Subject: Drawing robot for our preschool range

Hello,

We sell learning toys for children from three years and want a tabletop drawing robot. The child puts in a picture card, the robot says what it shows and draws it with a felt marker on an A4 sheet, stroke by stroke, for the child to copy. We plan 100,000 a year, built by a contract toy maker.

The cards are 54 x 86 mm and 0.5 mm thick, and we can print a code on them. The marker has a 10 mm barrel, is 91 mm long, weighs up to 10 g and must be easy to swap. We need a drawing of at least 90 x 70 mm, with the nib at least 1 mm clear of the paper between strokes.

The body should stay under 125 mm across and 140 mm high without a card, and the toy under 500 g. Whatever reaches out over the paper must come off by hand for packing. Children will pick the toy up by it, so it must carry the toy's weight.

Our label is for 3.7 V and 5 W. It should run for an hour on a charge and charge by USB-C. No wire may show outside, and the battery must be out of reach without a tool. EN 71-1 and EN IEC 62115 apply.

We aim at 12 euros ex works, without cards and box. The maker moulds plastics and assembles by hand. Its moulds take two slides at most, and nobody solders on the assembly line.

Regards,
Product manager, learning toys

# The design

## What the use demands

The robot stands at the edge of the sheet and works in front of itself. I plan a field of 100 x 80 mm, a little over the 90 x 70 asked. The marker weighs 10 g at most, so drawing loads are small. The hard load is a child: 420 g lifted by one arm is 0.42 x 9.81 = 4.1 N, far out from the body.

No wire may show, so everything that needs current stays in the body. That decides the mechanism.

## Moving a pen without wires on the arms

| Choice | Option | Result |
|---|---|---|
| Drawing motion | Frame with rails over the paper | Has to surround the drawing, and does not come off a 125 mm body as simply as an arm |
| | One jointed arm, motor at the elbow | 36 g at 118 mm bends the shoulder with 42 mN m, so the pen sags, and wires run along the arm |
| | **Two arms that meet at the pen** | Both motors stay inside; elbows and pen hinge are plain pivots |
| Shoulders | Side by side | Two 28 mm motors fill at least 56 mm of the width, and one torsion spring cannot load both |
| | **On one vertical line** | Motors stack, and one spring between the hubs takes up both gear trains |
| Pen lift | Actuator at the pen | Wires on the arm |
| | Shoulders raised straight up | Needs about 6.7 mm of free height over the arms in the body's slots, where tilting takes 3.0 mm, or 3.5 mm at its stop |
| | **Tilting the drive** | 3.3 mm at the cam becomes 9.7 mm at the far edge |

Each upper arm leaves the body sideways, then bends 96 degrees to the front. Its elbow lies 118.4 mm from the shoulder, 28 degrees ahead of the straight part; the forearm is 118 mm. The field's corners ask for shoulder angles from -29 to 38 degrees, and the arms have -32 to 39. A straight arm to the same elbow would swing up to 66 degrees ahead, and its slots would cut far into the face.

## Two motors on one line

The price aim rules out position sensors on the joints. All three axes use one commodity part, the 28BYJ-48 geared stepper. It makes 64 x 64 = 4096 half steps a turn, or 0.18 mm at the elbow. At power-on each arm swings ahead to a lever switch.

The gears have backlash, so a torsion spring of 0.5 mm wire presses both arms ahead. Its torque is 206,000 x 0.5^4 / (64 x 9 x 7.3) x 3.3 rad, about 10 mN m. With nib and pivot friction I estimate 22 mN m at a shoulder, against 30 from the motor at 60 degrees a second.

The shafts carry torque only. The hubs turn on 9 mm journals in a deck below and a bridge above, and the left hub also turns on a pilot of the right one. Lifted at an elbow, the arm is loaded most at its waist, 7 x 5 mm, and at its root beside the hub. With a groove the waist would take 4.1 N x 81 mm / 17 mm³ = 20 MPa in bending. ABS carries that at rest, with twist to be added, but a child who snatches the toy up can double it to 40 MPa, about where ABS yields. The waist is therefore solid: with 25 mm³ the stress is 4.1 x 81 / 25 = 13 MPa, or 27 when snatched, at the price of slower cooling in the mould and perhaps a sink mark. The root is 3.5 mm thick and 14.8 mm wide: it takes 4.1 x 98 / 30 = 13 MPa, or 27 when snatched, again before twist. With a width of 11.7 mm it would take 4.1 x 98 / 24 = 17 MPa, or 34 when snatched, and twist would bring that close to yield.

## Getting the nib off the paper

The deck rocks on a 3 mm steel pin behind the shoulders. A third stepper turns a face cam that rides on a post of the lower shell, 63 mm ahead of the pin. A rise of 3.3 mm tilts the deck 3 degrees and lifts the nib 105 x sin 3° = 5.5 mm at the near edge and 9.7 mm at the far one. I estimate that sag and play take 3.4 and 5.7 mm, which leaves about 2 and 4 mm.

The cam needs about 14 mN m of its motor's 30. Weight lowers the deck again. If a child lifts the toy by its arms, two feet of the shelf stop the tilt at 3.5 degrees.

## Marker, elbows and coupling

The marker's cone sits in a tapered seat, which centres it and sets its depth. An O-ring grips the barrel, so a child can pull the marker out. The arms' own give presses the nib down with an estimated 0.18 N.

Each elbow is a 5.9 mm post in a 6 mm bore under a washer-head screw. A cemented plug covers the screw. Halfway along each upper arm a keyed tongue carries the load, and a cuff locks it with a quarter turn.

## Card, voice and power

Nine reflective sensors, 5.5 mm apart, read a code on the card's lower edge. The speaker sits behind 37 holes at the rear.

The 3.7 V label means one lithium cell, an 18650 of 1800 mAh: 6.7 Wh, or 1.3 hours at the full 5 W. The lift and the shoulders take turns, so two motors at 1 W, the speaker at 1 W and the logic at 0.3 W make 3.3 W before driver and converter losses.

The leads of motors and switches arch from deck to main board and flex at every lift. The lift motor's arch is narrow, so its lead gets a slack loop under the bridge. All leads end in plugs, because the line does not solder.

## Pieces, materials and processes

At 100,000 a year moulds pay, and the price aim favours one plastic for nearly everything.

| Pieces | Material | Process and what it asks |
|---|---|---|
| Upper and lower shell | ABS, 2 mm wall | Injection moulded; widest at the seam, one slide each |
| Deck, bridge, shelf, motor straps, cell clamps | ABS | Injection moulded; thin plates with rims or ribs; only the deck needs two slides |
| Arms, forearms, cuffs, pen tube, cap, elbow plugs | ABS | Injection moulded; arms grooved, mostly from below; one slide for the socket of each inner arm, two for the cap |
| Buttons, card guide, side accents | ABS | Injection moulded, no slides |
| Lift cam | Acetal | Injection moulded; slides on an ABS post |
| Torsion spring | Spring steel | Wire bending |
| Pad, cell foam, cards | Rubber, foam, card | Die cut |
| Four circuit boards | FR4 | Parts soldered by the board supplier |
| Motors, switches, cell, speaker, marker, tilt pin, O-ring, screws | Bought | Standard types |

## Assembly and service

1. Socket board, cell and clamps go into the lower shell.
2. The deck is built as a unit: lower motor, lift motor, cam, switches, arms with spring, bridge, upper motor.
3. The deck drops into its saddles with the pin, held by two screws. Shelf and main board follow, and the leads plug in from above.
4. The head takes buttons, switch board, card reader and speaker. Its three leads have enough slack to plug in before it closes.
5. Four screws from below join the shells. They are also the way in for service.
6. The linkage is packed loose, and the user couples it with the two cuffs.

## Check against the brief

- **Drawing size:** met, 100 x 80 mm.
- **Nib clearance of 1 mm:** to be tested. I expect about 2 mm at the near edge, but only 1.4 mm at its corners with the loosest fits.
- **Body:** met, 110 of 125 mm across and 124.5 of 140 mm high over the large button.
- **Mass:** met, 420 of 500 g.
- **Card and marker:** met; the card's guide is 55 x 1.3 mm inside, the pen tube 10.25 mm, and the marker pulls out by hand.
- **Comes off by hand:** met, though an arm stub stays on each side and stands about 34 mm out of the body when it points straight sideways. It keeps off the paper: it reaches 83 x sin 39° = 52 mm ahead of the shoulders, the body's front 80 mm.
- **Lifting by an arm:** to be tested, also with a jerk; 13 MPa at the arm's waist and 13 at its root, both before twist, when the toy hangs from an elbow, and more if one arm is held further out. The twist, 4.1 x 56 = 230 N mm, and a grip near the pen have to be worked out before release.
- **3.7 V:** met. **5 W:** to be tested with driver and converter losses.
- **One hour:** met, 1.3 hours at 5 W. **USB-C:** met, the 16 x 7.4 mm opening takes a plug body of 12.4 x 6.5 mm.
- **No outside wires:** met, no lead leaves the shells. **Battery out of reach:** not shown. It is behind screws, but the arm slots are 11.8 mm high. How far a child's finger gets in must be worked out, and a guard added if it reaches the cell.
- **EN 71-1 and EN IEC 62115:** to be tested.
- **Two slides, no soldering on the line:** met, provided that switches, speaker and cell are bought with their leads fitted.
- **12 euros:** not costed; parts, moulding and assembly must be priced before release. One motor type, no encoders and one main plastic serve it.

These points stay open:

- A child who holds an arm makes a motor lose steps, and the drawing stays shifted until the next homing. The controller should home before each drawing.
- The tilt axis is 39.5 mm over the paper, so the nib drags about 39.5 x sin 1.9° = 1.3 mm before it leaves. I have to ask the buyer whether such a tail will do; a lower pin would shorten it.
- At full swing the pen lift uses about 3.0 of the 3.4 mm over the arm in its slot. If the toy is picked up in that position, the 3.5 degree stop uses all of it, and the arm may touch the slot's edge: 57 x sin 3.5° = 3.5 mm. The slot has to be made higher.
- The cell lies about 4 mm from the lower motor, with a wall between them, so its temperature needs a test. The controller also reads the thermistor in the cell's pack and cuts the motors at the cell maker's limit, which may interrupt a drawing on a hot day.

design.py (build123d, millimetres) builds the pieces and their assembly, and ends with product, the parts list, where each made piece names the folder of its shop programs. Its other words: bodies: what moves as one, the first standing still; joins: how the copies of a body hold; joints: a tree, each at 0 in the pose drawn; after: joints that move first; holds_by: the pair that keeps a setting, or hand, or load; stops: copies that meet at the end of a range; loops: pins that close a linkage; followers: pushed along until they touch; springs: their two ends; cables: drawn only; order: each copy with the way it comes from, and how far; show: about six seconds of the product at work; comes_out: pulls right out; beside: lies by the product; yearly: how many are made in a year; spec: the ratings, loads, sizes and flows of such a product; turn: leaves its place by turning; drives: what moves each axis; tools: tool points with their payload. Part 1 of 2:

FILE: design.py
"""Card-reading drawing robot: two coaxial geared steppers swing a five-bar linkage, and a third tilts their deck to lift the pen."""
import math
from functools import cache

from build123d import *

# Moulding
draft = 0.5
wall = 2
rib_t = 1.2
lead_in = 0.4

# Tapping screws: diameter, length, pilot hole, clearance hole, boss
small_screw = dict(d=2.2, length=6.5, pilot=1.75, clear=2.4, boss=4.6)
shell_screw = dict(d=2.6, length=8, pilot=2.1, clear=2.9, boss=5.2)
motor_screw = dict(d=2.9, length=9.5, pilot=2.3, clear=3.2, boss=5.8)
switch_screw = dict(d=2, length=10, pilot=1.6, clear=2.1, boss=4)
washer_screw = dict(d=2.3, length=5, pilot=1.8, head=8)

# Body: outlines as (radius, height)
body_r, foot_z = 55, 0.5
seam_z = 52.5  # flush, at the widest line
belly = [(36, foot_z), (45, 2), (50, 6.5), (52.8, 14), (54.2, 26), (54.8, 41), (body_r, seam_z)]
crown = [(body_r, seam_z), (54.8, 70), (54.6, 81), (54, 90), (50.8, 101), (43, 110.2), (30.6, 117.2), (18, 121), (7, 122.8)]
fringe_z, fringe_climb, fringe_angle, fringe_rise = 94.5, 15, 61, 3.4  # its edge climbs from the brow to the temples
slot_from, slot_arc, slot_h, slot_r = -25.5, 90, 11.8, 4
lip_r, lip_h, lip_play = 53.9, 2, 0.1
sill_in, sill_arc, sill_t, sill_skirt = 47, 81, 1.5, 4
pad_d, pad_t = 60, 1
towers = [(-32, -26), (32, -26), (-13.2, 43), (13.2, 43)]
tower_z, tower_d, tower_bore, tower_step = 90, 8.2, 5.8, 2  # the front pair is wider under the shelf
post_d, post_bore, post_pilot = 5.6, 3.2, 11  # tall screw posts, cored from below
port_w, port_h, port_z = 16, 7.4, 20  # takes a USB-C plug body of 12.4 x 6.5
speaker_d, speaker_t, speaker_y, speaker_z = 26, 2.3, 48.6, 75
grille_rings, grille_pitch, grille_d = 3, 3.7, 1.8

# Crown: buttons and card
button_y, button_x, button_play = -12, 23, 0.25
large_d, large_top, large_seat = 27, 124.5, 117.2
small_d, small_top, small_seat, small_lean = 9, 120.7, 114.2, 15
flange_t, flange_gap, stem_z, key_w = 1.2, 0.4, 111, 1.4
tact_w, tact_h, tact_top, plunger_d, tact_travel = 6, 3.6, 7, 3.5, 0.25  # 6 x 6 x 7 tactile switch
card_w, card_h, card_t, card_r, card_y, card_z = 54, 86, 0.5, 3, 18, 101
chute_z, chute_gap = 109.5, 1.3
sensors, sensor_pitch, sensor_z = 9, 5.5, 105.5
guide_screws = [(-24, 25), (24, 25)]

# Linkage, measured from the shoulder axis along the straight arm
shoulder_y, arm_z = 25, seam_z
arm_w, arm_t, arm_r, arm_gap = 10.2, 5, 1.5, 0.05
inner_w, waist_w, waist_end, flare_end = 9.4, 7, 26, 36  # the waist is cut from the back, to pass the rear towers
bend_at, bend_r, bend_angle, bend_run = 88, 20, 96, 34
forearm_l = 118
groove_w, groove_pitch, groove_depth = 2.3, 3.8, 3
shallow_depth = 1.5  # in the upper arms, which the pen's weight twists
left_pose, right_pose = 8, 18  # degrees ahead of the x axis
swing_back, swing_ahead = -32, 39
field_w, field_near, field_far = 100, 95, 175  # what the pen draws on, ahead of the shoulders
cuff_at, cuff_l, cuff_step, cuff_d, cuff_nose, cuff_bore = 73, 15, 8.5, 19, 16, 13.7
head_d, head_flats, neck_at, neck_end, head_end, wedge = 13.4, 10.4, 74.4, 76.6, 83, 0.1
cuff_turn, cuff_spare, head_lead = 90, 12, 1  # degrees from open to tight, and beyond
tongue_w, tongue_t, tongue_l, collar_end, barb = 8, 4.4, 6.8, 86.3, 0.35
elbow_d, plug_d = 16, 11
plug_flat = 5.35  # from the plug's axis: it takes the gate and lets the air out
pivot_d, pivot_play, eye_t, bush_d, bush_l = 6, 0.1, 1.5, 8.4, 2.6  # greased
screw_gap, ring_play = 0.08, 0.22  # under the elbow screw's head, which seats on the post, and round the pen tube
ring_float = 0.2  # the right forearm's ring has this end play between the pen tube's flange and the left ring
hub_d, hub_low, hub_top, hub_recess = 21, 42.3, 60.6, 1
sleeve_d, sleeve_end_d, sleeve_z = 13.8, 12.9, 13
journal_d, spigot_d, spigot_top, tube_bore, seat_bore = 13.8, 12.8, 57, 10.25, 8.6
grip_bore, grip_cord, grip_room = 9.5, 1.5, 1.7  # the O-ring that holds the marker at the height that is set, with about 4 N
bayonet_in, bayonet_out, bayonet_arc, bayonet_turn, bayonet_at, bayonet_t = 7.4, 9.4, 48, 26, 45, 1.3
cap_d, cap_end_d, cap_h, cap_wall = 18.6, 14.6, 44, 1.6
marker_d, marker_top = 10, 85
marker_neck, marker_cone, marker_shoulder = 8.4, 17, 18  # the cone under its barrel sits on a seat in the pen tube

# 28BYJ-48 geared stepper, about its output shaft
can_d, can_h, can_offset, ear_x, ear_w, ear_t, ear_hole = 28, 19, 8, 17.5, 7, 0.8, 4.2
nose_d, nose_h, shaft_d, shaft_l, flats, flats_l = 9, 1.5, 5, 10, 3, 6
cover_w, cover_reach, cover_h, lead_drop = 14.6, 25, 16.5, 13

# Drive
motor_gap = 14.5  # arm plane to each motor's face
hub_gap, shaft_spare, flats_play = 0.6, 0.5, 0.04  # a shaft may be 0.5 longer or shorter, and neither end of its flats bears
hub_journal, hub_play, hub_float, thrust_d = 9, 0.1, 0.3, 11.8  # greased
pilot_d, pilot_play, pilot_sleeve_d = 5, 0.16, 7.6  # greased
root_r, root_t, root_l, root_taper, root_slope, root_floor, spring_ear_t = 7.7, 3.5, 22, 10, 14, 3.2, 2
coil_d, coil_pitch, coil_turns, spring_wire, spring_preload = 9, 0.75, 7, 0.5, 190
spring_leg, spring_hook, hook_r, coil_low, hook_ahead = 12, 2.4, 1, -2.5, 90
deck_z, deck_rim, bridge_rim = 43.5, 3, 2
deck_half = [(5.5, 41.5), (7.5, 37.8), (22.2, 37.8), (22.2, 14), (41, -7), (41, -17), (21.3, -20.5), (21.3, -32.3), (8, -48)]
bridge_half = [(4, 42.3), (22, 21), (22, 12), (16.5, -8.3), (7.5, -8.3), (6, 3)]
bridge_posts = [(-12, -4), (12, -4), (0, 38)]
tilt_y, tilt_z, tilt_d, tilt_l, tilt_play, tilt_spare = 35, 39.5, 3, 60, 0.06, 0.9  # ISO 2338 dowel, up to 0.75 longer or shorter
lug_x, lug_t, lug_play, saddle_t, saddle_top = 22.2, 4, 0.1, 1.4, 44.5
tilt_screws = [(-28.1, 31.2), (28.1, 31.2)]
keepers, keeper_z, tilt_range = [(-22, -37.5), (22, -37.5)], 50, 3.5  # the shelf's two feet overhang the deck and end its tilt
# The cam tilts the deck 3 degrees. That lifts the pen 5.5 at the near edge of the field and 9.7 at the far one; sag and play take 3.4 and 5.7 of it.
lift_y, cam_d, cam_low, cam_track, cam_rise, cam_turn, lobe_reach, lobe_d = -35.5, 20, 11.3, 7.5, 3.3, 54, 13.5, 5
nub_d, nub_ribs, nub_l = 3.2, 10, 5
switch_l, switch_w, switch_t, switch_holes, switch_hole_y, switch_pins, pin_l, lever_tip = 12.8, 6.5, 5.8, 6.5, 1.5, 5.1, 3, 10
lever_root, lever_swing = -5.8, 13
home_at, stop_at, stop_l, stop_t, lever_press = 42, 53, 5.8, 2.6, 2.5
cam_switch_z = 40.5

# Cell and boards
cell_d, cell_l, cell_y, cell_z = 18.6, 68, -10.5, 12.8  # 18650 with its protection board
cell_wall_gap, cell_wall_z, cell_stop_w, cell_stop_z, buttress_l = 1.5, 18.5, 14, 15.5, 8
clamp_x, clamp_span, clamp_w, foam_l, foam_t, foam_squeeze = 20, 25.6, 8, 14, 2, 0.6
board_t = 1.6
shelf_z, shelf_t, shelf_r, shelf_rim, leg_d = 70.5, 1.5, 52, 2.4, 10.4
shelf_opening = [(23, 36), (23, 8), (16, -1), (16, -8.5)]  # round the upper motor and the deck's leads
duct_r, duct_angle, duct_l, duct_w = 48.6, -52, 13, 4.4  # passes the plugs of the cell and the port
main_z, main_r, main_edge, main_notch = 76.5, 48.5, -3, (18, 4)
main_screws = [(-42, -14.5), (42, -14.5), (-15, -42), (15, -42)]
keys_z, keys_l, keys_w = 106, 58, 30
keys_screws = [(x, y) for x in (-18, 18) for y in (-11.5, 11.5)]
reader_y, reader_low, reader_half, reader_waist = 14.9, 94, 31, 28.5
port_board_z, port_edge = 18.4, 50
port_half = [(8.3, port_edge), (8.3, 37.2), (20, 37.2), (20, 28), (11, 28), (7, 32.5)]
port_screws = [(-16.3, 32.4), (16.3, 32.4)]
series = {"XH": dict(pitch=2.5, ends=4.9, w=5.75, h=7, mated=9.8, name="XH"), "PH": dict(pitch=2, ends=3.9, w=4.5, h=6, mated=8, name="PH"),
          "PHS": dict(pitch=2, ends=5.95, w=5, h=6.6, mated=8.6, name="PH surface-mount")}  # JST
main_sockets = {"lift motor": ("XH", 5, 0, -11), "right motor": ("XH", 5, 0, -27.5), "left motor": ("XH", 5, 0, -43.3),
                "right home": ("PH", 2, 23, -36), "left home": ("PH", 2, -23, -36), "cam": ("PH", 2, 12, -35.5), "speaker": ("PH", 2, -41, -8),
                "cell": ("PH", 3, 41, -8), "port": ("PH", 4, 30, -8), "keys": ("PH", 5, 17, -8), "reader": ("PH", 11, -23, -8)}
keys_socket, reader_socket, port_socket = (-10, -7), (13, 97.8), (0, 36.6)
wire_d = 0.9
loop_y, loop_z, loop_r, loop_gap = -0.5, 57, 3.6, 1.3  # the slack in the lift motor's lead, with the lower motor's lead round it
tie_w, tie_t, tie_bore, bundle_d, bundle_at = 2.5, 0.9, 5.9, 4.4, 4.5
ties = {"left home": (bridge_posts[0], 57.8, -35), "right home": (bridge_posts[1], 57.8, 215), "cell": (keepers[1], 35, -5), "speaker": (towers[2], 94, -80)}  # post, height, side of the wires

# Sizes that follow
UP = (Align.CENTER, Align.CENTER, Align.MIN)
slope = math.tan(math.radians(draft))
sill_z = seam_z - slot_h / 2
deck_top = deck_z + wall
lower_face, upper_face = arm_z - motor_gap, arm_z + motor_gap
motor_ears = [(x, shoulder_y - can_offset) for x in (-ear_x, ear_x)]
lift_ears = [(x, lift_y + can_offset) for x in (-ear_x, ear_x)]
nub, nub_z = (0, lift_y + cam_track), deck_top - cam_low
main_top = main_z + board_t
clamp_z = cell_z + cell_d / 2 + foam_t - foam_squeeze
clamp_screws = [(x, cell_y + y) for x in (-clamp_x, clamp_x) for y in (-clamp_span / 2, clamp_span / 2)]
saddle_z = tilt_z + tilt_d / 2 + 0.1
forearm_offset = arm_t + arm_gap
bend_end = Vector(bend_at, bend_r) + Vector(0, -bend_r).rotate(Axis.Z, bend_angle)
bend_way = Vector(1, 0).rotate(Axis.Z, bend_angle)
elbow = bend_end + bend_way * bend_run
coil_angle = 360 * coil_turns + left_pose + right_pose + hook_ahead
coil_h = coil_pitch * coil_angle / 360
LEFT, RIGHT = 1, -1  # also the side of the arm plane on which that arm's motor and forearm lie
hub_face = {LEFT: coil_low + coil_h + spring_wire, RIGHT: coil_low - spring_wire}  # the spring lies between them
hooks = {LEFT: Vector(spring_leg, -coil_d / 2).rotate(Axis.Z, hook_ahead), RIGHT: Vector(spring_leg, coil_d / 2)}
shaft_end = motor_gap - shaft_l - shaft_spare  # from the arm plane


def shoulder(side, angle):
    """The frame of an arm that stands angle degrees ahead: x runs along it, and side * y points to the front."""
    return Pos(0, shoulder_y, arm_z) * Rot(0, 0, 180 + angle if side == LEFT else -angle)


def on_arm(side, angle, along, ahead):
    return (shoulder(side, angle) * Pos(along, side * ahead)).position


def home_switch(side):
    """The switch's place: at the end of its swing the arm presses the lever in by lever_press, well past its click."""
    turn = Rot(180, 0, 0) * Pos(0, 0, -switch_t / 2) if side == LEFT else Pos(0, 0, -switch_t / 2)
    return shoulder(side, swing_ahead) * Pos(home_at, side * (inner_w / 2 + lever_tip - lever_press)) * turn


lift_motor = Pos(0, lift_y, deck_top) * Rot(180, 0, 0)
cam_switch = Pos(-5.5, lift_y + lobe_reach + lever_tip - lever_press - 0.3, cam_switch_z) * Rot(180, 0, 0)


def switch_hole(place, end):
    spot = (place * Pos(end * switch_holes / 2, switch_hole_y)).position
    return spot.X, spot.Y


def both_sides(half):
    return [*half, *((-x, y) for x, y in reversed(half))][::-1]


# Moulded features. Each adds to, or cuts from, the piece that is being built.
def cone(at, d, root, tip, lean=slope):
    """d across at the height tip, and growing toward the height root."""
    h = abs(tip - root)
    return Solid.make_cone(d / 2 + h * lean, d / 2, h, Plane((*at, root), z_dir=(0, 0, tip - root)))


def bosses(places, d, root, tip, mode=Mode.ADD):
    add([cone(at, d, root, tip) for at in places], mode=mode)


def holes(places, d, mouth, end, chamfered=True):
    way = math.copysign(1, end - mouth)
    add([Solid.make_cylinder(d / 2, abs(end - mouth), Plane((*at, mouth), z_dir=(0, 0, way))) for at in places], mode=Mode.SUBTRACT)
    if chamfered:
        add([cone(at, d - 0.2, mouth, mouth + way * lead_in, lean=1) for at in places], mode=Mode.SUBTRACT)


def pilots(places, screw, mouth, depth, way):
    """Drafted, with the pilot's size 2 below the mouth."""
    bosses(places, screw["pilot"] - 2 * slope * (depth - 2), mouth, mouth + way * depth, Mode.SUBTRACT)
    add([cone(at, screw["pilot"] - 0.2, mouth, mouth + way * lead_in, lean=1) for at in places], mode=Mode.SUBTRACT)


def screw_bosses(places, screw, root, tip, depth=None):
    """Cored down to the wall that they stand on, unless a depth is given."""
    bosses(places, screw["boss"], root, tip)
    pilots(places, screw, tip, depth or abs(root - tip), math.copysign(1, root - tip))


def ribs(lines, root, tip, t=rib_t, mode=Mode.ADD):
    """A rib along each line (a, b), t thick at its free edge."""
    h = abs(tip - root)
    for a, b in lines:
        a, b = Vector(a), Vector(b)
        foot = Plane((a + b) / 2 + Vector(0, 0, root), x_dir=b - a, z_dir=(0, 0, tip - root))
        extrude(Face.make_rect((b - a).length + 2 * h * slope, t + 2 * h * slope, foot), h, taper=draft, mode=mode)


def turned(points, arc=360, start=0, mode=Mode.ADD):
    """The outline (radius, height), revolved about z."""
    outline = Face(Wire.make_polygon([(r, 0, z) for r, z in points])).rotate(Axis.Z, start)
    revolve(outline, Axis.Z, arc, mode=mode)


def band(r0, r1, z0, z1):
    return [(r0, z0), (r1, z0), (r1, z1), (r0, z1)]


def flatted_bore(face, way, mouth, play):
    """The seat of the shaft of a stepper whose face is at that height: 5 across, with flats 3 apart that carry the torque.
    A negative play is a press fit, which has no draft; a loose one has its play at the shaft's tip."""
    flats_from, loose = face + way * (shaft_l - flats_l + shaft_spare), play > 0
    wider = 2 * (flats_l - shaft_spare) * slope if loose else 0
    with BuildSketch(Plane.XY.offset(flats_from)) as seat:
        Circle((shaft_d + wider + (0.1 if loose else play)) / 2)
        Rectangle(2 * shaft_d, flats + wider + play, mode=Mode.INTERSECT)
    extrude(seat.sketch, way * flats_l, taper=draft if loose else 0, mode=Mode.SUBTRACT)
    bearing((0, 0), shaft_d + 0.3, mouth, flats_from)
    add(cone((0, 0), flats, flats_from, flats_from + way * lead_in, lean=1), mode=Mode.SUBTRACT)


def bearing(at, d, mouth, end):
    """A bore with the draft of what goes into it: d across at its end, and a lead-in at its mouth."""
    bosses([at], d, mouth, end, Mode.SUBTRACT)
    add(cone(at, d, mouth, mouth + math.copysign(lead_in, end - mouth), lean=1), mode=Mode.SUBTRACT)


def ease(value, low, high):
    t = min(max((value - low) / (high - low), 0), 1)
    return t * t * (3 - 2 * t)


# Body
@cache
def head_form(inset=0.0):
    """The head above the seam, with the fringe on its brow; with an inset, the room inside."""
    outline = Edge.make_spline([Vector(r, z) for r, z in crown], [Vector(-0.012, 1), Vector(-1, 0.1)])
    levels, around, rings = 30, 40, []
    for k in range(levels + 1):
        spot, way = outline.position_at(k / levels), outline.tangent_at(k / levels)
        r, z = spot.X - inset * way.Y, spot.Y + (inset * way.X if k else -inset / 4)
        centre, points = button_y * ease(spot.X, 46, 0), []
        for i in range(around):
            angle = 360 * i / around - 180
            above = math.log1p(math.exp(spot.Y - fringe_z - fringe_climb * (angle / fringe_angle) ** 2))
            rise = fringe_rise * math.sin(min(above / 20, 1) * math.pi / 2) * ease(spot.X, 12, 44)
            points.append(Vector(0, -r - rise, z).rotate(Axis.Z, angle) + Vector(0, centre))
        rings.append(Wire([Edge.make_spline(points, periodic=True, parameters=list(range(around + 1)))]))
    return Solid.make_loft(rings)


@cache
def belly_form(inset=0.0, top=seam_z):
    """The body below the seam; with an inset, the room inside."""
    outline = Edge.make_spline([Vector(r, z) for r, z in belly], [Vector(1, 0), Vector(0.016, 1)])
    steps = [(outline.position_at(k / 14), outline.tangent_at(k / 14)) for k in range(15)]
    points = [(p.X - inset * t.Y, p.Y + inset * t.X) for p, t in steps[:-1]] + [(body_r - inset, seam_z)]
    above = [(body_r - inset, top)] if top > seam_z else []
    with BuildPart() as form:
        with BuildSketch(Plane.XZ):
            with BuildLine():
                Spline(*points, tangents=((1, 0), (0.016, 1)))
                Polyline(points[-1], *above, (0, top), (0, points[0][1]), points[0])
            make_face()
        revolve(axis=Axis.Z)
    return form.part.rotate(Axis.Z, -90)


@cache
def arm_slots():
    with BuildPart() as slot:
        turned(band(body_r - 3, body_r + 12, sill_z, sill_z + slot_h), slot_arc)
        fillet([e for e in slot.edges().filter_by(GeomType.LINE) if e.length > slot_h + 1], slot_r)
    return [slot.part.rotate(Axis.Z, a) for a in (slot_from, 180 - slot_from - slot_arc)]


sill_middles = (slot_from + slot_arc / 2, 180 - slot_from - slot_arc / 2)


def grille(length=10):
    """The cores of the speaker holes."""
    spots = [Vector()] + [Vector(k * grille_pitch, 0).rotate(Axis.Z, 60 * i / k) for k in range(1, grille_rings + 1) for i in range(6 * k)]
    return [Solid.make_cylinder(grille_d / 2, length, Plane((p.X, speaker_y + speaker_t, speaker_z + p.Y), z_dir=(0, 1, 0))) for p in spots]


def port_window(length=10):
    with BuildPart() as window:
        with BuildSketch(Plane((0, port_edge - 1, port_z), x_dir=(1, 0, 0), z_dir=(0, 1, 0))):
            RectangleRounded(port_w, port_h, 2)
        extrude(amount=length, taper=-1)
    return window.part


def card_slot(grow=0.0):
    """A funnel that narrows toward the guide."""
    with BuildPart() as slot:
        with BuildSketch(Plane.XY.offset(chute_z + 14)):
            with Locations((0, card_y)):
                Rectangle(card_w + 2.6 + 2 * grow, chute_gap + 1.4 + 2 * grow)
        extrude(amount=-14, taper=math.degrees(math.atan(0.7 / 14)))
    return slot.part


def make_upper_shell():
    roof = 126
    smalls = [(x, button_y) for x in (-button_x, button_x)]
    rail_x, rail_y = speaker_d / 2 + 0.75, speaker_y - 0.55
    with BuildPart() as shell:
        # Bosses, collars and rails hang from the crown
        screw_bosses(towers, shell_screw, roof, tower_z)
        screw_bosses([(x, button_y + y) for x, y in keys_screws], small_screw, roof, keys_z)
        screw_bosses(guide_screws, small_screw, roof, card_z)
        bosses([(0, button_y)], large_d + 3, roof, large_seat + flange_gap)
        bosses(smalls, small_d + 3, roof, small_seat + flange_gap)
        ribs([((-card_w / 2 - 2.2, card_y), (card_w / 2 + 2.2, card_y))], roof, chute_z, chute_gap + 3.4)
        ribs([((x, reader_y - 2), (x, card_y)) for x in (-11, 11)], roof, chute_z)
        for s in (-1, 1):
            ribs([((s * rail_x, rail_y - 0.5), (s * rail_x, body_r))], 104, speaker_z - 5, 1)
            ribs([((s * (rail_x - 3.3), rail_y - 0.15), (s * rail_x, rail_y - 0.15))], 104, speaker_z - 5, 0.9)
        ribs([((0, speaker_y), (0, body_r))], 104, speaker_z + speaker_d / 2 + 0.1)
        add(head_form(wall / 2), mode=Mode.INTERSECT)
        add(head_form() - head_form(wall))
        turned([(0, seam_z), (lip_r + lip_play, seam_z), (lip_r + lip_play - 0.05, seam_z + lip_h + 0.2), (0, seam_z + lip_h + 0.2)], start=-90, mode=Mode.SUBTRACT)
        add(arm_slots(), mode=Mode.SUBTRACT)
        bosses([(0, button_y)], large_d + 2 * button_play, large_seat, roof, Mode.SUBTRACT)
        bosses(smalls, small_d + 2 * button_play, small_seat, roof, Mode.SUBTRACT)
        ribs([((s * (button_x - small_d / 2 - 2), button_y), (s * button_x, button_y)) for s in (-1, 1)], small_seat, small_seat + 2.6, key_w + 0.4, Mode.SUBTRACT)
        add(card_slot(), mode=Mode.SUBTRACT)
        add(grille(), mode=Mode.SUBTRACT)
    return shell.part


def make_lower_shell():
    floor = foot_z
    cradle_half = clamp_span / 2 - 1.5
    posts = [(tilt_screws, washer_screw, saddle_z), (keepers, small_screw, keeper_z)]
    with BuildPart() as shell:
        # Posts, cradle and saddles stand on the floor
        bosses(towers[:2], tower_d + tower_step, floor, shelf_z)
        bosses(towers[:2], tower_d, shelf_z, tower_z)
        bosses(towers[2:], tower_d, floor, tower_z)
        ribs([((s * 11, 45), (s * 11, body_r)) for s in (-1, 1)], floor, seam_z)
        ribs([((s * 11, 45), (s * 11, speaker_y + speaker_t - 0.2)) for s in (-1, 1)], floor, speaker_z - 8, 1.3)
        ribs([((x, y), (x * 1.35, y * 1.35)) for x, y in towers[:2]], floor, sill_z - 8)
        # The cell's cradle, a wall toward the lower motor, and a buttressed stop at each end
        ribs([((x, cell_y - cradle_half), (x, cell_y + cradle_half)) for x in (-clamp_x, clamp_x)], floor, cell_z)
        with Locations(Pos(0, cell_y, cell_z) * Rot(0, 90, 0)):
            Cylinder(cell_d / 2, cell_l, mode=Mode.SUBTRACT)
        ribs([[(x, cell_y + cell_d / 2 + cell_wall_gap + rib_t / 2) for x in (-clamp_x, clamp_x)]], floor, cell_wall_z)
        for s in (-1, 1):
            end = cell_l / 2 + 1.1
            ribs([((s * end, cell_y - cell_stop_w / 2), (s * end, cell_y + cell_stop_w / 2))], floor, cell_stop_z, 1.4)
            ribs([((s * end, cell_y + y), (s * (end + buttress_l), cell_y + y)) for y in (-5, 0, 5)], floor, cell_stop_z - 0.5)
        screw_bosses(clamp_screws, small_screw, floor, clamp_z, 17)
        # The post on which the lift cam rides
        ribs([(Vector(nub) - arm, Vector(nub) + arm) for arm in (Vector(nub_ribs / 2, 0), Vector(0, nub_ribs / 2))], floor, nub_z - nub_l)
        bosses([nub], nub_d, floor, nub_z - nub_d / 2)
        with Locations((*nub, nub_z - nub_d / 2)):
            Sphere(nub_d / 2, arc_size1=0, align=UP)
        screw_bosses(port_screws, small_screw, floor, port_board_z - board_t)
        ribs([((x, 41), (x, port_edge - 1.5)) for x in (-2.5, 2.5)], floor, port_board_z - board_t - 1.2)
        ribs([((x, y), (x * 1.3, y * 1.3)) for x, y in keepers], floor, sill_z / 2)
        # The tilt pin lies in two saddles, which also keep the deck sideways, under two screw heads and between two end walls
        for s in (-1, 1):
            saddle, end = s * (lug_x + lug_play + saddle_t / 2), s * (tilt_l + tilt_spare + rib_t) / 2
            ribs([((saddle, tilt_y - 3.2), (saddle, tilt_y + 4.5))], floor, saddle_top, saddle_t)
            ribs([((saddle, tilt_y - 2), (end, tilt_y - 2)), ((end, tilt_y - 3.2), (end, tilt_y + 2.5))], floor, saddle_z - 0.3)
            with Locations(Pos(saddle - s * saddle_t / 2, tilt_y, saddle_top) * Rot(0, s * 20, 0)):
                Box(1, 10, 3, mode=Mode.SUBTRACT)  # a lead-in for the deck's lug
        for places, screw, top in posts:
            bosses(places, post_d, floor, top)
            pilots(places, screw, top, post_pilot, -1)
        with BuildSketch(Plane.YZ):
            with Locations((tilt_y, (tilt_z + saddle_top) / 2)):
                SlotCenterToCenter(saddle_top - tilt_z, tilt_d + tilt_play, rotation=90)
            with Locations((tilt_y, saddle_top)):
                Rectangle(tilt_d + 0.4, tilt_d + 0.4, rotation=45)
        extrude(amount=(tilt_l + tilt_spare) / 2 - 0.05, both=True, mode=Mode.SUBTRACT)
        add(belly_form(wall / 2, tower_z + 1), mode=Mode.INTERSECT)
        add(belly_form() - belly_form(wall, seam_z + 1))
        turned([(body_r - wall, seam_z), (lip_r, seam_z), (lip_r - 0.05, seam_z + lip_h), (body_r - wall + 0.02, seam_z + lip_h)], start=-90)
        add(arm_slots(), mode=Mode.SUBTRACT)
        for middle in sill_middles:
            turned(band(body_r - 3, lip_r, sill_z - sill_t, sill_z + 1), sill_arc + 0.4, middle - sill_arc / 2 - 0.2, Mode.SUBTRACT)
        bosses(towers, tower_bore, 0, tower_z - wall, Mode.SUBTRACT)
        holes(towers, shell_screw["clear"], tower_z, tower_z - wall)
        for places, _, top in posts:
            bosses(places, post_bore, 0, top - post_pilot - rib_t, Mode.SUBTRACT)
        bosses([(0, 0)], pad_d + 0.6, 0, pad_t, Mode.SUBTRACT)
        add(port_window(), mode=Mode.SUBTRACT)
    return shell.part


def make_side_accent():
    """The orange floor of an arm slot, about the body's axis."""
    skirt = body_r - wall - 0.35
    with BuildPart() as accent:
        turned([(sill_in, 0), (lip_r - 0.12, 0), (lip_r - 0.12, -sill_t), (skirt, -sill_t), (skirt - 0.1, -sill_t - sill_skirt),
                (skirt - 1.2, -sill_t - sill_skirt), (skirt - 1.3, -sill_t), (sill_in, -sill_t)], sill_arc, -sill_arc / 2)
        for s in (-1, 1):  # the skirt's ends lean in
            with Locations(Rot(0, 0, s * sill_arc / 2) * Pos(skirt, 0, -sill_t) * Rot(-s * 20, 0, 0)):
                Box(6, 4, 8, align=(Align.CENTER, Align.MIN if s > 0 else Align.MAX, Align.MAX), mode=Mode.SUBTRACT)
    return accent.part


def make_pad():
    with BuildPart() as pad:
        Cylinder(pad_d / 2, pad_t, align=UP)
    return pad.part


def plunger_seat(seat, depth):
    """The button rests on the switch's plunger, with 0.2 of play and a cored hole above it; its flange keeps it under the crown."""
    holes([(0, 0)], plunger_d + 0.2, stem_z - seat, keys_z + tact_top - seat)
    bosses([(0, 0)], plunger_d - 1.2, keys_z + tact_top - seat, depth, Mode.SUBTRACT)


def make_large_button():
    r, top, skin = large_d / 2, large_top - large_seat, 1.5
    with BuildPart() as button:
        with BuildSketch(Plane.XZ) as section:
            with BuildLine():
                TangentArc((0, top), (r - 0.1, top - 1.1), tangent=(1, 0))
                Polyline((r - 0.1, top - 1.1), (r, 0), (r + 1.2, 0), (r + 1.2, -flange_t), (r - skin + 0.1, -flange_t), (r - skin - 0.1, top - 1 - skin))
                TangentArc((0, top - skin), (r - skin - 0.1, top - 1 - skin), tangent=(1, 0))
                Line((0, top - skin), (0, top))
            make_face()
            fillet(section.vertices().sort_by_distance((r, top))[0], 0.7)
        revolve(axis=Axis.Z)
        bosses([(0, 0)], plunger_d + 2.2, top - 1, stem_z - large_seat)
        ribs([((-r + 1, 0), (r - 1, 0)), ((0, -r + 1), (0, r - 1))], top - 1.4, 1, 1)
        plunger_seat(large_seat, top - skin - 0.2)
    return button.part


def make_small_button():
    """Its top leans with the crown, down toward +x; a key keeps it so."""
    top = small_top - small_seat
    with BuildPart() as button:
        bosses([(0, 0)], small_d - 0.1, 0, top + 2)
        split(bisect_by=Plane(Pos(0, 0, top) * Rot(0, small_lean, 0)), keep=Keep.BOTTOM)
        fillet(button.faces().sort_by(Axis.Z)[-1].edges(), 0.7)
        bosses([(0, 0)], small_d + 2.4, 0, -flange_t)
        bosses([(0, 0)], plunger_d + 2.2, -flange_t, stem_z - small_seat)
        ribs([((-small_d / 2 - 1.1, 0), (0, 0))], 0, 2, key_w)
        plunger_seat(small_seat, top - 1.8)
    return button.part


def make_card():
    with BuildPart() as card:
        with BuildSketch():
            RectangleRounded(card_w, card_h, card_r)
        extrude(amount=card_t)
    return card.part


def make_card_guide():
    """A trough for the card's coded edge, with a window for each sensor and slots for the reader board"""
    top, half, floor = chute_z - 0.2 - card_z, card_w / 2 + 0.5, 1.5
    board_y = reader_y - board_t / 2 - card_y
    with BuildPart() as guide:
        ribs([((-half - 1.5, 0), (half + 1.5, 0))], 0, top, chute_gap + 2.4)
        for s in (-1, 1):
            with BuildSketch():
                with Locations((s * (reader_waist + reader_half + 1.7) / 2, (board_y - 2.2 + 0.5) / 2)):
                    Rectangle(reader_half + 1.3 - reader_waist, 2.7 - board_y)
            extrude(amount=top, taper=draft)
        extrude(guide.faces().sort_by(Axis.Z)[0], floor)
        with BuildSketch():
            for x, y in guide_screws:
                with Locations((x, (y - card_y) / 2 + 1.75)):
                    SlotOverall(y - card_y + 3.5, 7, rotation=90)
        extrude(amount=-floor)
        ribs([((-half, 0), (half, 0))], top, 0, chute_gap, Mode.SUBTRACT)
        ribs([((-reader_half - 0.1, board_y), (reader_half + 0.1, board_y))], top, 0, board_t + 0.2, Mode.SUBTRACT)
        ribs([(((k - sensors // 2) * sensor_pitch, -3), ((k - sensors // 2) * sensor_pitch, 0)) for k in range(sensors)], top, 1, 4, Mode.SUBTRACT)
        holes([(x, y - card_y) for x, y in guide_screws], small_screw["clear"], -floor, 0, chamfered=False)
    return guide.part


def make_cell_clamp():
    with BuildPart() as clamp:
        with BuildSketch():
            SlotCenterToCenter(clamp_span, clamp_w, rotation=90)
        extrude(amount=1.8, taper=1)
        ribs([((x, -clamp_span / 2 + 2), (x, clamp_span / 2 - 2)) for x in (-3.1, 3.1)], 1, 3.8)
        holes([(0, -clamp_span / 2), (0, clamp_span / 2)], small_screw["clear"], 1.8, 0, chamfered=False)
    return clamp.part


def make_cell_foam():
    with BuildPart() as foam:
        with BuildSketch():
            RectangleRounded(clamp_w, foam_l, 1)
        extrude(amount=foam_t)
    return foam.part


def make_shelf():
    """Stands on the front towers and two legs. It carries the main board, and keeps the head's leads off the arms"""
    top, back = shelf_z + shelf_t, shelf_opening[0][1]
    sleeve = tower_d + 2 * (tower_z - main_z) * slope + 0.2
    with BuildPart() as shelf:
        with BuildSketch(Plane.XY.offset(top), mode=Mode.PRIVATE) as outline:
            with Locations(Rot(0, 0, 90)):
                Circle(shelf_r)
            Polygon(*both_sides([(shelf_r, shelf_r), (shelf_r, back), *shelf_opening]), align=None, mode=Mode.SUBTRACT)
            fillet(outline.vertices(), 2)
        rimmed_plate(outline.sketch, shelf_t, shelf_rim, 1)
        bosses(towers[:2], sleeve + 2 * rib_t, top, main_z)
        for at in towers[:2]:
            bearing(at, sleeve, shelf_z, main_z)
        screw_bosses(main_screws, small_screw, top, main_z, main_z - shelf_z)
        bosses(keepers, leg_d, shelf_z, keeper_z)
        bosses(keepers, leg_d - 2 * shelf_t, top, keeper_z + wall, Mode.SUBTRACT)
        holes(keepers, small_screw["clear"], keeper_z + wall, keeper_z)
        with BuildSketch(Plane.XY.offset(shelf_z)):
            with PolarLocations(duct_r, 1, duct_angle):
                SlotOverall(duct_l, duct_w, rotation=90)
        extrude(amount=shelf_t, mode=Mode.SUBTRACT)
    return shelf.part


# Drive
def rimmed_plate(outline, t, rim, way):
    """A plate on one side of the outline, and a rim on the other."""
    extrude(outline, t, dir=(0, 0, -way))
    extrude(outline, rim, dir=(0, 0, way))
    extrude(offset(outline, -1.3, mode=Mode.PRIVATE), rim, dir=(0, 0, way), mode=Mode.SUBTRACT)


def drive_plate(half, under, rim):
    with BuildSketch(Plane.XY.offset(under), mode=Mode.PRIVATE) as outline:
        Polygon(*both_sides(half), align=None)
        fillet(outline.vertices(), 2)
    rimmed_plate(outline.sketch, wall, rim, -1)


def tilt_bores(reach=1):
    return [Solid.make_cylinder((tilt_d + tilt_play) / 2, lug_t + 0.5 + reach, Plane((s * (lug_x - lug_t - 0.5), tilt_y, tilt_z), z_dir=(s, 0, 0))) for s in (-1, 1)]


def hub_bearing(mouth, motor_face):
    """One bore is a hub's bearing and centres its motor's nose."""
    d, axis = hub_journal + hub_play - 2 * (nose_h + hub_gap) * slope, (0, shoulder_y)
    bearing(axis, d, mouth, motor_face)
    add(cone(axis, d - 0.2, motor_face, motor_face + math.copysign(lead_in, mouth - motor_face), lean=1), mode=Mode.SUBTRACT)


def make_deck():
    axis, thrust = [(0, shoulder_y)], arm_z + hub_face[RIGHT] - root_t - arm_gap
    with BuildPart() as deck:
        drive_plate(deck_half, deck_z, deck_rim)
        # The right hub's bearing; the ring on top of it carries both arms
        bosses(axis, nose_d + 3.4, deck_z, lower_face)
        bosses(axis, thrust_d, deck_top, thrust)
        # Below: the motors' bosses with a spine from one to the other, the lugs for the tilt pin, and the cam's switch
        bosses(motor_ears, motor_screw["boss"], deck_z, lower_face)
        ribs([(ear, axis[0]) for ear in motor_ears] + [motor_ears, *zip(motor_ears, lift_ears)], deck_z, lower_face + 0.5)
        hub_bearing(thrust, lower_face)
        pilots(motor_ears, motor_screw, lower_face, deck_top - lower_face, 1)
        ribs([((s * (lug_x - lug_t / 2), tilt_y - 2.7), (s * (lug_x - lug_t / 2), tilt_y + 2.7)) for s in (-1, 1)], deck_z, tilt_z - 3, lug_t - 0.16)
        add(tilt_bores(), mode=Mode.SUBTRACT)
        bosses(lift_ears, motor_screw["boss"], deck_z, deck_top - motor_screw["length"])
        bosses(lift_ears, ear_hole - 0.1, deck_top, deck_top + ear_t - 0.2)
        pilots(lift_ears, motor_screw, deck_top + ear_t - 0.2, motor_screw["length"] + ear_t, -1)
        holes([(0, lift_y)], nose_d + 0.1, deck_top, deck_z)
        bosses([switch_hole(cam_switch, -1)], switch_screw["boss"], deck_z, cam_switch_z)
        bosses([switch_hole(cam_switch, -1)], switch_screw["d"] - 0.05, cam_switch_z, cam_switch_z - 3)
        screw_bosses([switch_hole(cam_switch, 1)], switch_screw, deck_z, cam_switch_z, deck_top - cam_switch_z)
        # Above: the home switches with their stops, and the bridge's posts
        for side in (LEFT, RIGHT):
            seat, place = arm_z - switch_t / 2, home_switch(side)
            bosses([switch_hole(place, -1)], switch_screw["boss"], deck_top, seat)
            bosses([switch_hole(place, -1)], switch_screw["d"] - 0.05, seat, seat + 3)
            screw_bosses([switch_hole(place, 1)], switch_screw, deck_top, seat, seat - deck_z)
            stop = [on_arm(side, swing_ahead, stop_at, inner_w / 2 + 0.2 + ahead) for ahead in (0, stop_l)]
            ribs([[(end.X, end.Y) for end in stop]], deck_top, arm_z + arm_t / 2, stop_t)
        screw_bosses(bridge_posts, {**small_screw, "boss": post_d}, deck_top, upper_face - wall, post_pilot)
        bosses(bridge_posts, post_bore, deck_z, upper_face - wall - post_pilot - rib_t, Mode.SUBTRACT)
        with BuildSketch(Plane.XY.offset(deck_z)):
            with Locations((0, -4.5)):
                SlotOverall(17, 7)  # passes the lower motor's plug
        extrude(amount=wall, mode=Mode.SUBTRACT)
    return deck.part


def make_motor_bridge():
    axis, under, collar_z = [(0, shoulder_y)], upper_face - wall, arm_z + hub_face[LEFT] + root_t + hub_float
    with BuildPart() as bridge:
        drive_plate(bridge_half, under, bridge_rim)
        bosses(bridge_posts, post_d + 2.4, under, under - bridge_rim)
        holes(bridge_posts, post_d + 0.1, under - bridge_rim, under)
        holes(bridge_posts, small_screw["clear"], upper_face, under, chamfered=False)
        bosses(motor_ears, motor_screw["boss"], under, upper_face - 7.5)
        pilots(motor_ears, motor_screw, upper_face, 7.5, -1)
        bosses(axis, thrust_d, under, collar_z)
        hub_bearing(collar_z, upper_face)
    return bridge.part


strap_h, strap_foot, strap_half = can_h - ear_t + 0.2, 1.8, can_d / 2 - 0.1


def strap_room(width):
    """What the can takes between the strap's legs."""
    with BuildPart() as room:
        with BuildSketch(Plane.XZ):
            Polygon((-strap_half - 0.3, 0), (strap_half + 0.3, 0), (strap_half, strap_h), (-strap_half, strap_h), align=None)
        extrude(amount=width / 2, both=True)
    return room.part


def make_motor_strap():
    """Two hoops that clear the thin can, with a foot that clamps each ear."""
    with BuildPart() as strap:
        ribs([((-ear_x, y), (ear_x, y)) for y in (-4.1, 4.1)], strap_foot, strap_h + 3, 1.4)
        with BuildSketch():
            RectangleRounded(2 * ear_x + 8, 10.2, 3)
        extrude(amount=strap_foot, taper=1)
        with Locations((0, 0, strap_h)):
            Box(2 * strap_half, 8.2, 1.5, align=UP)
        add(strap_room(20), mode=Mode.SUBTRACT)
        holes([(-ear_x, 0), (ear_x, 0)], motor_screw["clear"], strap_foot, 0, chamfered=False)
    return strap.part


def make_lift_cam():
    """A face cam: a low land, a ramp and a high land, and a lobe for the zero switch. Its origin is on the motor's face.
    It is pressed on until its rim meets the deck, so that its own height sets the pen's, and the shaft takes no thrust."""
    rim, skin = wall + arm_gap, 1.5
    ramp_from, ramp_to = 0.5, cam_track * math.sin(math.radians(cam_turn - 5))
    lobe = Vector(0, lobe_d / 2 - lobe_reach).rotate(Axis.Z, -cam_turn)
    with BuildPart() as ramp:
        with BuildSketch(Plane.XZ):
            Polygon((cam_d, cam_low), (cam_d, cam_low + 2 * cam_rise), (-ramp_to, cam_low + 2 * cam_rise), (-ramp_to, cam_low + cam_rise), (-ramp_from, cam_low), align=None)
        extrude(amount=cam_d, both=True)
    with BuildPart() as core:
        bosses([(0, 0)], cam_d - 3.2, rim, cam_low + cam_rise - skin)
        bosses([(lobe.X, lobe.Y)], lobe_d - 2.4, rim, cam_low + cam_rise - skin)
        add(ramp.part.moved(Pos(0, 0, -skin)), mode=Mode.SUBTRACT)
    with BuildPart() as cam:
        bosses([(0, 0)], cam_d - 0.2, rim, cam_low + cam_rise)
        bosses([(lobe.X, lobe.Y)], lobe_d, rim, cam_low + cam_rise)
        add(core.part, mode=Mode.SUBTRACT)
        bosses([(0, 0)], shaft_d + 2.8, cam_low + cam_rise, nose_h + hub_gap)
        add(ramp.part, mode=Mode.SUBTRACT)
        flatted_bore(0, 1, nose_h + hub_gap, -0.05)
    return cam.part


def make_torsion_spring():
    """It lies free half a turn tighter than it sits, and so presses both arms ahead with 9 to 12 mN m over the field. It starts at the hook in the right arm."""
    r, w = coil_d / 2, spring_wire / 2
    coil = Edge.make_helix(coil_pitch, coil_h, r, center=(0, 0, -coil_h / 2))
    with BuildPart() as spring:
        turned(band(r - w - 0.01, r + w + 0.01, -coil_h / 2 - w - 0.02, coil_h / 2 + w + 0.02), start=180)
        for end, way in ((0, -1), (1, 1)):
            along = (coil % end) * way
            corner = coil @ end + along * spring_leg
            with BuildLine() as leg:
                FilletPolyline(coil @ end, corner, corner + along.cross(Vector(0, 0, way)).cross(along).normalized() * spring_hook, radius=hook_r)
            with BuildSketch(Plane(coil @ end, z_dir=along)):
                Circle(w)
            sweep(path=leg.wire())
    return spring.part


# Arms
def arm_section(width):
    with BuildSketch(Plane.YZ) as section:
        RectangleRounded(width, arm_t, arm_r)
    return section.sketch


def grooves(start, end, places, way=1, width=groove_w, depth=shallow_depth):
    """Coring along x, from the underside (way 1) or the top."""
    ribs([((start, y), (end, y)) for y in places], -way * arm_t / 2, way * (depth - arm_t / 2), width, Mode.SUBTRACT)


def tongue(length, behind=0.0):
    """The keyed taper of the coupling, from the head's face toward the body."""
    with BuildPart() as taper:
        with BuildSketch(Plane.YZ.offset(head_end)) as section:
            RectangleRounded(tongue_w, tongue_t, 1.4)
        extrude(amount=-length, taper=1)
        if behind:
            extrude(section.sketch, behind)
    return taper.part


def collar(section, start, end, back_slope=slope):
    """A disc across the arm, its faces drafted from the arm's middle plane."""
    back, lean = cuff_d * back_slope, cuff_d * slope
    with BuildPart(mode=Mode.PRIVATE) as disc:
        extrude(Plane.YZ.offset(start) * section, end - start)
        with BuildSketch(Plane.XZ):
            Polygon((start, 0), (start + back, -cuff_d), (end - lean, -cuff_d), (end, 0), (end - lean, cuff_d), (start + back, cuff_d), align=None)
        extrude(amount=cuff_d, both=True, mode=Mode.INTERSECT)
    add(disc.part)


def root_top(side, below=0.0):
    """The slope along which an inner arm's root runs out into its bar."""
    return Plane((root_taper, 0, hub_face[side] + side * (root_t - below)), z_dir=(math.tan(math.radians(root_slope)), 0, side))


def inner_arm(side):
    """From the shoulder to the cuff. The hub lies above the bar on the left arm and below it on the right."""
    face, far, hook = hub_face[side], -side * arm_t / 2, (hooks[side].X, hooks[side].Y)
    bar_from, mouth, back = coil_d / 2 + 1.6, side * (motor_gap - nose_h - hub_gap), inner_w / 2 - waist_w
    waist = side * (inner_w - waist_w) / 2
    outline = [(root_l - 2, back), (waist_end, back), (flare_end, -inner_w / 2), (neck_at - 0.5, -inner_w / 2), (neck_at - 0.5, inner_w / 2), (root_l - 2, inner_w / 2)]
    with BuildSketch() as stop:
        Circle(cuff_nose / 2 - 0.1)
    with BuildSketch() as head:
        Circle(head_d / 2)
        Rectangle(cuff_d, head_flats, mode=Mode.INTERSECT)
    with BuildPart() as root:
        with BuildSketch(Plane.XY.offset(face)):
            Polygon((0, 1 - root_r), (root_l, waist - waist_w / 2 - 0.25), (root_l, waist + waist_w / 2 + 0.25), (0, root_r - 1), align=None)
        extrude(amount=side * root_t, taper=1)
        bosses([(0, 0)], 2 * root_r, face, face + side * root_t)
        ribs([((0, 0), (root_taper - 1, 0))], face, face + side * root_t, 2 * root_r - 0.6)  # wide beside the hub, where the toy's weight bends it
        split(bisect_by=root_top(side), keep=Keep.BOTTOM)
    with BuildPart() as core:
        ribs([((bar_from + 1.8, waist), (root_l, waist))], far, face, 3)
        split(bisect_by=root_top(side, root_floor), keep=Keep.BOTTOM)
    with BuildPart() as arm:
        with BuildSketch():
            Polygon(*[(x, side * y) for x, y in outline][::side], align=None)
        extrude(amount=arm_t / 2, both=True)
        fillet([e for e in arm.edges() if abs((e % 0).X) > 0.9], arm_r)
        # Root, with an ear for the spring's hook
        ribs([((bar_from, waist), (root_l, waist))], face, far, waist_w + 0.2)
        add(root.part)
        with BuildSketch(Plane.XY.offset(face)):
            Circle(coil_d / 2 + 1)
            with Locations(hook):
                Circle(2)
            make_hull()
        extrude(amount=side * spring_ear_t)
        holes([hook], 1, face, face + side * root_t)
        add(core.part, mode=Mode.SUBTRACT)
        grooves(flare_end - 1.5, cuff_at - 1.5, [-1.7, 1.7], 1, 2)  # the waist stays solid, to carry the toy
        # Hub: a journal, and a loose seat for the shaft's flats. The left hub stands on the right one and turns on its pilot
        turned([(0, face), (hub_journal / 2 + abs(mouth - face) * slope, face), (hub_journal / 2, mouth - side * lead_in), (hub_journal / 2 - lead_in, mouth), (0, mouth)])
        if side == LEFT:
            bosses([(0, 0)], pilot_sleeve_d, face, hub_face[RIGHT] + arm_gap)
            bearing((0, 0), pilot_d, hub_face[RIGHT] + arm_gap, shaft_end)
        else:
            r, tip = (pilot_d - pilot_play) / 2, shaft_end - 0.2
            turned([(0, face), (r + (tip - face) * slope, face), (r, tip - 0.3), (r - 0.3, tip), (0, tip)])
            bosses([(0, 0)], 2, tip, -shaft_end, Mode.SUBTRACT)
        flatted_bore(side * motor_gap, -side, mouth, flats_play)
        # Bayonet head: the cuff's lugs pass its flats, and in a quarter turn to the right wedge tight on its sloping back.
        # Turned back, they stop on two corners of the neck, in line with the flats
        collar(stop.sketch, cuff_at + 0.2, neck_at)
        collar(head.sketch, neck_end, head_end, wedge)
        with BuildSketch(Plane.YZ.offset(neck_at - 0.2)):
            Circle(head_flats / 2 - 0.1)
            free = 180 - cuff_turn - cuff_spare
            corner = [(0, 0), (0, head_flats / 2), (-head_flats / 2 * math.tan(math.radians(free / 2)), head_flats / 2), Vector(0, head_flats / 2).rotate(Axis.Z, free)]
            with PolarLocations(0, 2):
                Polygon(*corner, align=None)
        extrude(amount=neck_end - neck_at + 1)
        with BuildSketch(Plane.XZ):
            with Locations((head_end, head_flats / 2), (head_end, -head_flats / 2)):
                RegularPolygon(head_lead, 4)
        extrude(amount=head_d, both=True, mode=Mode.SUBTRACT)
        add(tongue(tongue_l + 0.4), mode=Mode.SUBTRACT)
    return arm.part


def make_left_inner_arm():
    return inner_arm(LEFT)


def make_right_inner_arm():
    return inner_arm(RIGHT)


def make_cuff():
    """Along z from its wide end. Two wedges of 1 in 10 lock behind the head; two barbs keep it on the curved arm and draw the tongue home."""
    r, lug_from, lug_to, barb_from = cuff_bore / 2, neck_at - cuff_at + 0.2, neck_end - cuff_at + 0.03, collar_end - cuff_at
    with BuildPart() as cuff:
        turned([(cuff_nose / 2 + 0.1, 0), (cuff_d / 2 - 0.3, 0), (cuff_d / 2, 0.3), (cuff_d / 2 - 0.1, cuff_step - 0.5), (cuff_d / 2 - 0.6, cuff_step),
                (cuff_nose / 2 + 0.05, cuff_step), (cuff_nose / 2 - 0.05, cuff_l - 0.3), (cuff_nose / 2 - 0.3, cuff_l), (r + 0.08, cuff_l),
                (r, cuff_step - 1), (r + 0.06, lug_from), (cuff_nose / 2 + 0.1, lug_from)], start=45)
        tip, half = head_flats / 2 + 0.15, 4.6
        for s in (-1, 1):
            with BuildSketch(Plane.XZ.offset(-s * tip)):
                Polygon((-half, lug_from), (half, lug_from), (half, lug_to - s * wedge * half), (-half, lug_to + s * wedge * half), align=None)
            extrude(amount=-s * 1.7)
            with BuildSketch(Plane.YZ):
                with Locations((s * tip, lug_from)):
                    RegularPolygon(lead_in, 4)
            extrude(amount=half, both=True, mode=Mode.SUBTRACT)
            tooth = head_d / 2 - barb
            turned([(tooth, barb_from), (r + 0.4, barb_from), (r + 0.4, cuff_l - 0.1), (r + 0.1, cuff_l - 0.1), (tooth, barb_from + 0.7)], 50, 90 * s + 65)
    return cuff.part


def round_boss(at, d, low, high, edge):
    with BuildPart(mode=Mode.PRIVATE) as disc:
        with Locations((*at, low)):
            Cylinder(d / 2, high - low, align=UP)
        fillet(disc.edges().filter_by(GeomType.CIRCLE), edge)
    add(disc.part)


def curved_arm(side):
    """From the cuff to the elbow, whose post stands toward the forearm."""
    at, face = (elbow.X, side * elbow.Y), side * arm_t / 2
    flip = lambda p: (p.X, side * p.Y)
    with BuildSketch() as disc:
        Circle(head_d / 2)
    with BuildPart() as arm:
        with BuildLine() as bend:
            TangentArc((bend_at, 0), flip(bend_end), tangent=(1, 0))
        run_in, run_out = Edge.make_line((collar_end - 1, 0), (bend_at, 0)), Edge.make_line(flip(bend_end), at)
        sweep(arm_section(arm_w).moved(Pos(collar_end - 1, 0)), Wire([run_in, bend.edge(), run_out]))
        with BuildSketch(Plane.YZ.offset(bend_at)) as coring:
            with Locations((-groove_pitch / 2, -arm_t / 2), (groove_pitch / 2, -arm_t / 2)):
                Trapezoid(groove_w + 0.1, shallow_depth, 89, align=(Align.CENTER, Align.MIN))
        sweep(coring.sketch, Wire([bend.edge(), Edge.make_line(flip(bend_end), flip(elbow - bend_way * (elbow_d / 2 + 0.5)))]), mode=Mode.SUBTRACT)
        round_boss(at, elbow_d, -arm_t / 2, arm_t / 2, 1.1)
        # Pivot post in a cored boss
        bosses([at], elbow_d - 4.4, face, face - side * groove_depth, Mode.SUBTRACT)
        post_top = face + side * (arm_gap + eye_t + screw_gap)
        bosses([at], pivot_d - pivot_play, face - side * groove_depth, post_top)
        holes([at], washer_screw["pilot"], post_top, post_top - side * (washer_screw["length"] + 0.7))
        # Collar and tongue
        collar(disc.sketch, head_end, collar_end)
        add(tongue(tongue_l, 1))
        chamfer(arm.faces().sort_by(Axis.X)[0].edges(), lead_in)
    return arm.part


def make_left_curved_arm():
    return curved_arm(LEFT)


def make_right_curved_arm():
    return curved_arm(RIGHT)


def forearm_bar(side):
    """The bar and the elbow's eye, whose bush reaches into the curved arm's boss; the plug's recess is on the other side."""
    extrude(arm_section(arm_w), forearm_l - hub_d / 2 + 2)
    grooves(elbow_d / 2 + 0.5, forearm_l - hub_d / 2 - 0.5, [-groove_pitch / 2, groove_pitch / 2], depth=groove_depth)
    round_boss((0, 0), elbow_d, -arm_t / 2, arm_t / 2, 1.1)
    floor, mouth = side * (eye_t - arm_t / 2), -side * (arm_t / 2 + bush_l)
    bosses([(0, 0)], plug_d, side * arm_t / 2, floor, Mode.SUBTRACT)
    bosses([(0, 0)], bush_d, -side * arm_t / 2, mouth)
    bosses([(0, 0)], pivot_d, mouth, floor, Mode.SUBTRACT)
    add(cone((0, 0), pivot_d - 0.2, mouth, mouth + side * lead_in, lean=1), mode=Mode.SUBTRACT)

def make_left_forearm():
    """About the elbow. Its ring tops the pen hub, with room for the O-ring and two bayonet slots, in which the cap locks to the right."""
    low, top = -arm_t / 2, hub_top - arm_z - forearm_offset
    floor, seat = top - hub_recess, spigot_top - arm_z - forearm_offset + 0.05
    with BuildPart() as ring:
        turned([(hub_d / 2 - 0.03, low), (hub_d / 2, 0), (hub_d / 2 - 0.03, top - 0.2), (hub_d / 2 - 0.2, top),
                (tube_bore / 2 + 0.1, top), (tube_bore / 2 + 0.1, seat + grip_room), (spigot_d / 2 + 0.01, seat + grip_room),
                (spigot_d / 2 + 0.01 + (seat + grip_room - low) * slope, low)], start=180)
    with BuildPart() as pockets:
        bosses([(0, 0)], 2 * bayonet_out + 0.1, top, floor)
        for turn in (0, 180):
            slot_end = turn + bayonet_at + bayonet_arc / 2
            for end, arc in ((floor, bayonet_arc), (floor - bayonet_t, bayonet_arc + bayonet_turn)):
                wide, narrow = (floor - low) * slope, (floor - end) * slope
                turned([(bayonet_in - wide, low), (bayonet_out + wide, low), (bayonet_out + narrow, end), (bayonet_in - narrow, end)], arc, slot_end - arc)
    with BuildPart() as arm:
        forearm_bar(LEFT)
        with Locations((forearm_l, 0)):
            add(ring.part)
            add(pockets.part, mode=Mode.SUBTRACT)
    return arm.part


def make_right_forearm():
    """About the elbow. Its ring turns on the pen tube."""
    low, top = -arm_t / 2, arm_t / 2 + forearm_offset
    bore = (journal_d + ring_play) / 2
    with BuildPart() as ring:
        turned([(bore + lead_in, low), (hub_d / 2 - 0.03, low), (hub_d / 2, 0), (hub_d / 2 - 0.07, top), (bore - (top - low) * slope, top), (bore, low + lead_in)], start=180)
    with BuildPart() as coring:
        turned([(bore + 1.1, low), (hub_d / 2 - 1.1, low), (hub_d / 2 - 1.2, low + 5.5), (bore + 1.2, low + 5.5)], start=180)
    with BuildPart() as arm:
        forearm_bar(RIGHT)
        with Locations((forearm_l, 0)):
            add(ring.part)
            add(coring.part, mode=Mode.SUBTRACT)
    return arm.part


def make_elbow_plug():
    """Cemented in over the screw, so that no child can pick it out; its skirt stops on the eye."""
    r, h = plug_d / 2 - 0.03, arm_t - eye_t
    with BuildPart() as plug:
        turned([(0, h), (r - 0.2, h), (r + h * slope, h - 0.2), (r, lead_in), (r - 0.25, 0), (r - 1.2, 0), (r - 1.25, h - 1.1), (0, h - 1.1)])
        split(bisect_by=Plane.YZ.offset(plug_flat), keep=Keep.BOTTOM)
    return plug.part


def marker_seat(d):
    """The point (radius, height) of the marker's cone where it is d across."""
    return d / 2, marker_cone + (marker_shoulder - marker_cone) * (d - marker_neck) / (marker_d - marker_neck)


def make_pen_tube():
    """At its height over the table; it is the pin on which the right forearm turns. The marker is pushed down to a cone seat, which centres it
    and sets its depth: there the arms' own spring presses the nib on the paper with about 0.18 N all over the field.
    It is cemented into the left ring up to its shoulder, which sets the hinge's end play; the lead-in is on the spigot."""
    shoulder_z, top = arm_z + arm_t / 2 + arm_gap, spigot_top
    flange_top = shoulder_z - forearm_offset - arm_t - ring_float
    wide, narrow = marker_seat(tube_bore), marker_seat(seat_bore)
    with BuildPart() as tube:
        turned([(narrow[0] + (narrow[1] - sleeve_z) * slope, sleeve_z), (sleeve_end_d / 2 - 0.5, sleeve_z), (sleeve_end_d / 2, sleeve_z + 0.9), (sleeve_d / 2, hub_low),
                (hub_d / 2 - 0.4, hub_low), (hub_d / 2, hub_low + 0.4), (hub_d / 2, flange_top), (journal_d / 2, flange_top),
                (journal_d / 2 - (shoulder_z - flange_top) * slope, shoulder_z), (spigot_d / 2, shoulder_z), (spigot_d / 2 - 0.04, top - lead_in),
                (spigot_d / 2 - lead_in, top), (wide[0] + (top - wide[1]) * slope, top), wide, narrow])
    return tube.part


def cap_notches(reach=2):
    """The gaps over the cap's two bayonet feet: wedges of 1 in 8, which close on the ring's lips as the cap is turned to the right."""
    with BuildPart() as notch:
        with BuildSketch(Plane.YZ.offset(6)):
            Polygon((-3.3, 0), (-3.3, -0.5 - bayonet_t), (1.9, 0.15 - bayonet_t), (1.9, 0), align=None)
        extrude(amount=bayonet_out - 6 + reach, dir=(1, 0, 0))
    return [notch.part, notch.part.rotate(Axis.Z, 180)]


def make_pen_cap():
    r, end = cap_d / 2, cap_end_d / 2
    with BuildPart() as cap:
        with BuildSketch(Plane.XZ) as section:
            Polygon((r - cap_wall, 0), (r, 0), (end, cap_h), (0, cap_h), (0, cap_h - cap_wall), (end - cap_wall + 0.1, cap_h - cap_wall), align=None)
            fillet(section.vertices().sort_by_distance((end, cap_h))[0], 1.6)
        revolve(axis=Axis.Z)
        for turn in (0, 180):
            turned(band(r - cap_wall, r - 0.15, -bayonet_t - 1.7, 0), bayonet_arc - 4, turn - 13)
        add(cap_notches(), mode=Mode.SUBTRACT)
    return cap.part


# Bare boards, with their parts on +z
def make_main_board():
    with BuildPart() as board:
        with BuildSketch() as outline:
            Circle(main_r)
            with Locations((0, main_edge)):
                Rectangle(3 * main_r, 2 * main_r, align=(Align.CENTER, Align.MIN), mode=Mode.SUBTRACT)
                RectangleRounded(main_notch[0], 2 * main_notch[1], 2, mode=Mode.SUBTRACT)  # passes the deck's leads
            with Locations(*towers[:2]):
                Circle(tower_d / 2 + 0.4, mode=Mode.SUBTRACT)
            with Locations(*main_screws):
                Circle(small_screw["clear"] / 2, mode=Mode.SUBTRACT)
        extrude(amount=board_t)
    return board.part


def make_button_board():
    with BuildPart() as board:
        with BuildSketch():
            RectangleRounded(keys_l, keys_w, 3)
            with Locations(*keys_screws):
                Circle(small_screw["clear"] / 2, mode=Mode.SUBTRACT)
        extrude(amount=board_t)
    return board.part


def make_reader_board():
    """Its y is the height over the card's edge; its shoulders rest in the guide."""
    top, low = chute_z - 0.2 - card_z, reader_low - card_z
    with BuildPart() as board:
        with BuildSketch():
            Polygon(*both_sides([(reader_half, top), (reader_half, 0), (reader_waist, 0), (reader_waist, low)]), align=None)
        extrude(amount=board_t)
    return board.part


def make_socket_board():
    with BuildPart() as board:
        with BuildSketch() as outline:
            Polygon(*both_sides(port_half), align=None)
            fillet(outline.vertices(), 1)
            with Locations(*port_screws):
                Circle(small_screw["clear"] / 2, mode=Mode.SUBTRACT)
        extrude(amount=board_t)
    return board.part


# Bought parts
def make_stepper():
    with BuildPart() as case:
        with Locations((0, -can_offset, -can_h)):
            Cylinder(can_d / 2, can_h, align=UP)
        fillet(case.edges().sort_by(Axis.Z)[0], 1)
        with BuildSketch():
            with Locations((0, -can_offset)):
                SlotCenterToCenter(2 * ear_x, ear_w)
            with Locations((-ear_x, -can_offset), (ear_x, -can_offset)):
                Circle(ear_hole / 2, mode=Mode.SUBTRACT)
        extrude(amount=-ear_t)
        with Locations((0, -cover_reach, -cover_h)):
            Box(cover_w, 8, cover_h, align=(Align.CENTER, Align.MIN, Align.MIN))
        Cylinder(nose_d / 2, nose_h, align=UP)
        holes([(0, 0)], shaft_d + 0.06, nose_h, -7, chamfered=False)
        holes([(0, 0)], 8.2, -1, -3.2, chamfered=False)
    return case.part


def make_stepper_shaft():
    with BuildPart() as shaft:
        turned([(0, -6.9), (shaft_d / 2, -6.9), (shaft_d / 2, -3.1), (4, -3.1), (4, -1.1), (shaft_d / 2, -1.1), (shaft_d / 2, shaft_l - 0.3), (shaft_d / 2 - 0.3, shaft_l), (0, shaft_l)])
        with Locations((0, flats / 2 + 1, shaft_l - flats_l), (0, -flats / 2 - 1, shaft_l - flats_l)):
            Box(shaft_d, 2, flats_l, align=UP, mode=Mode.SUBTRACT)
    return shaft.part
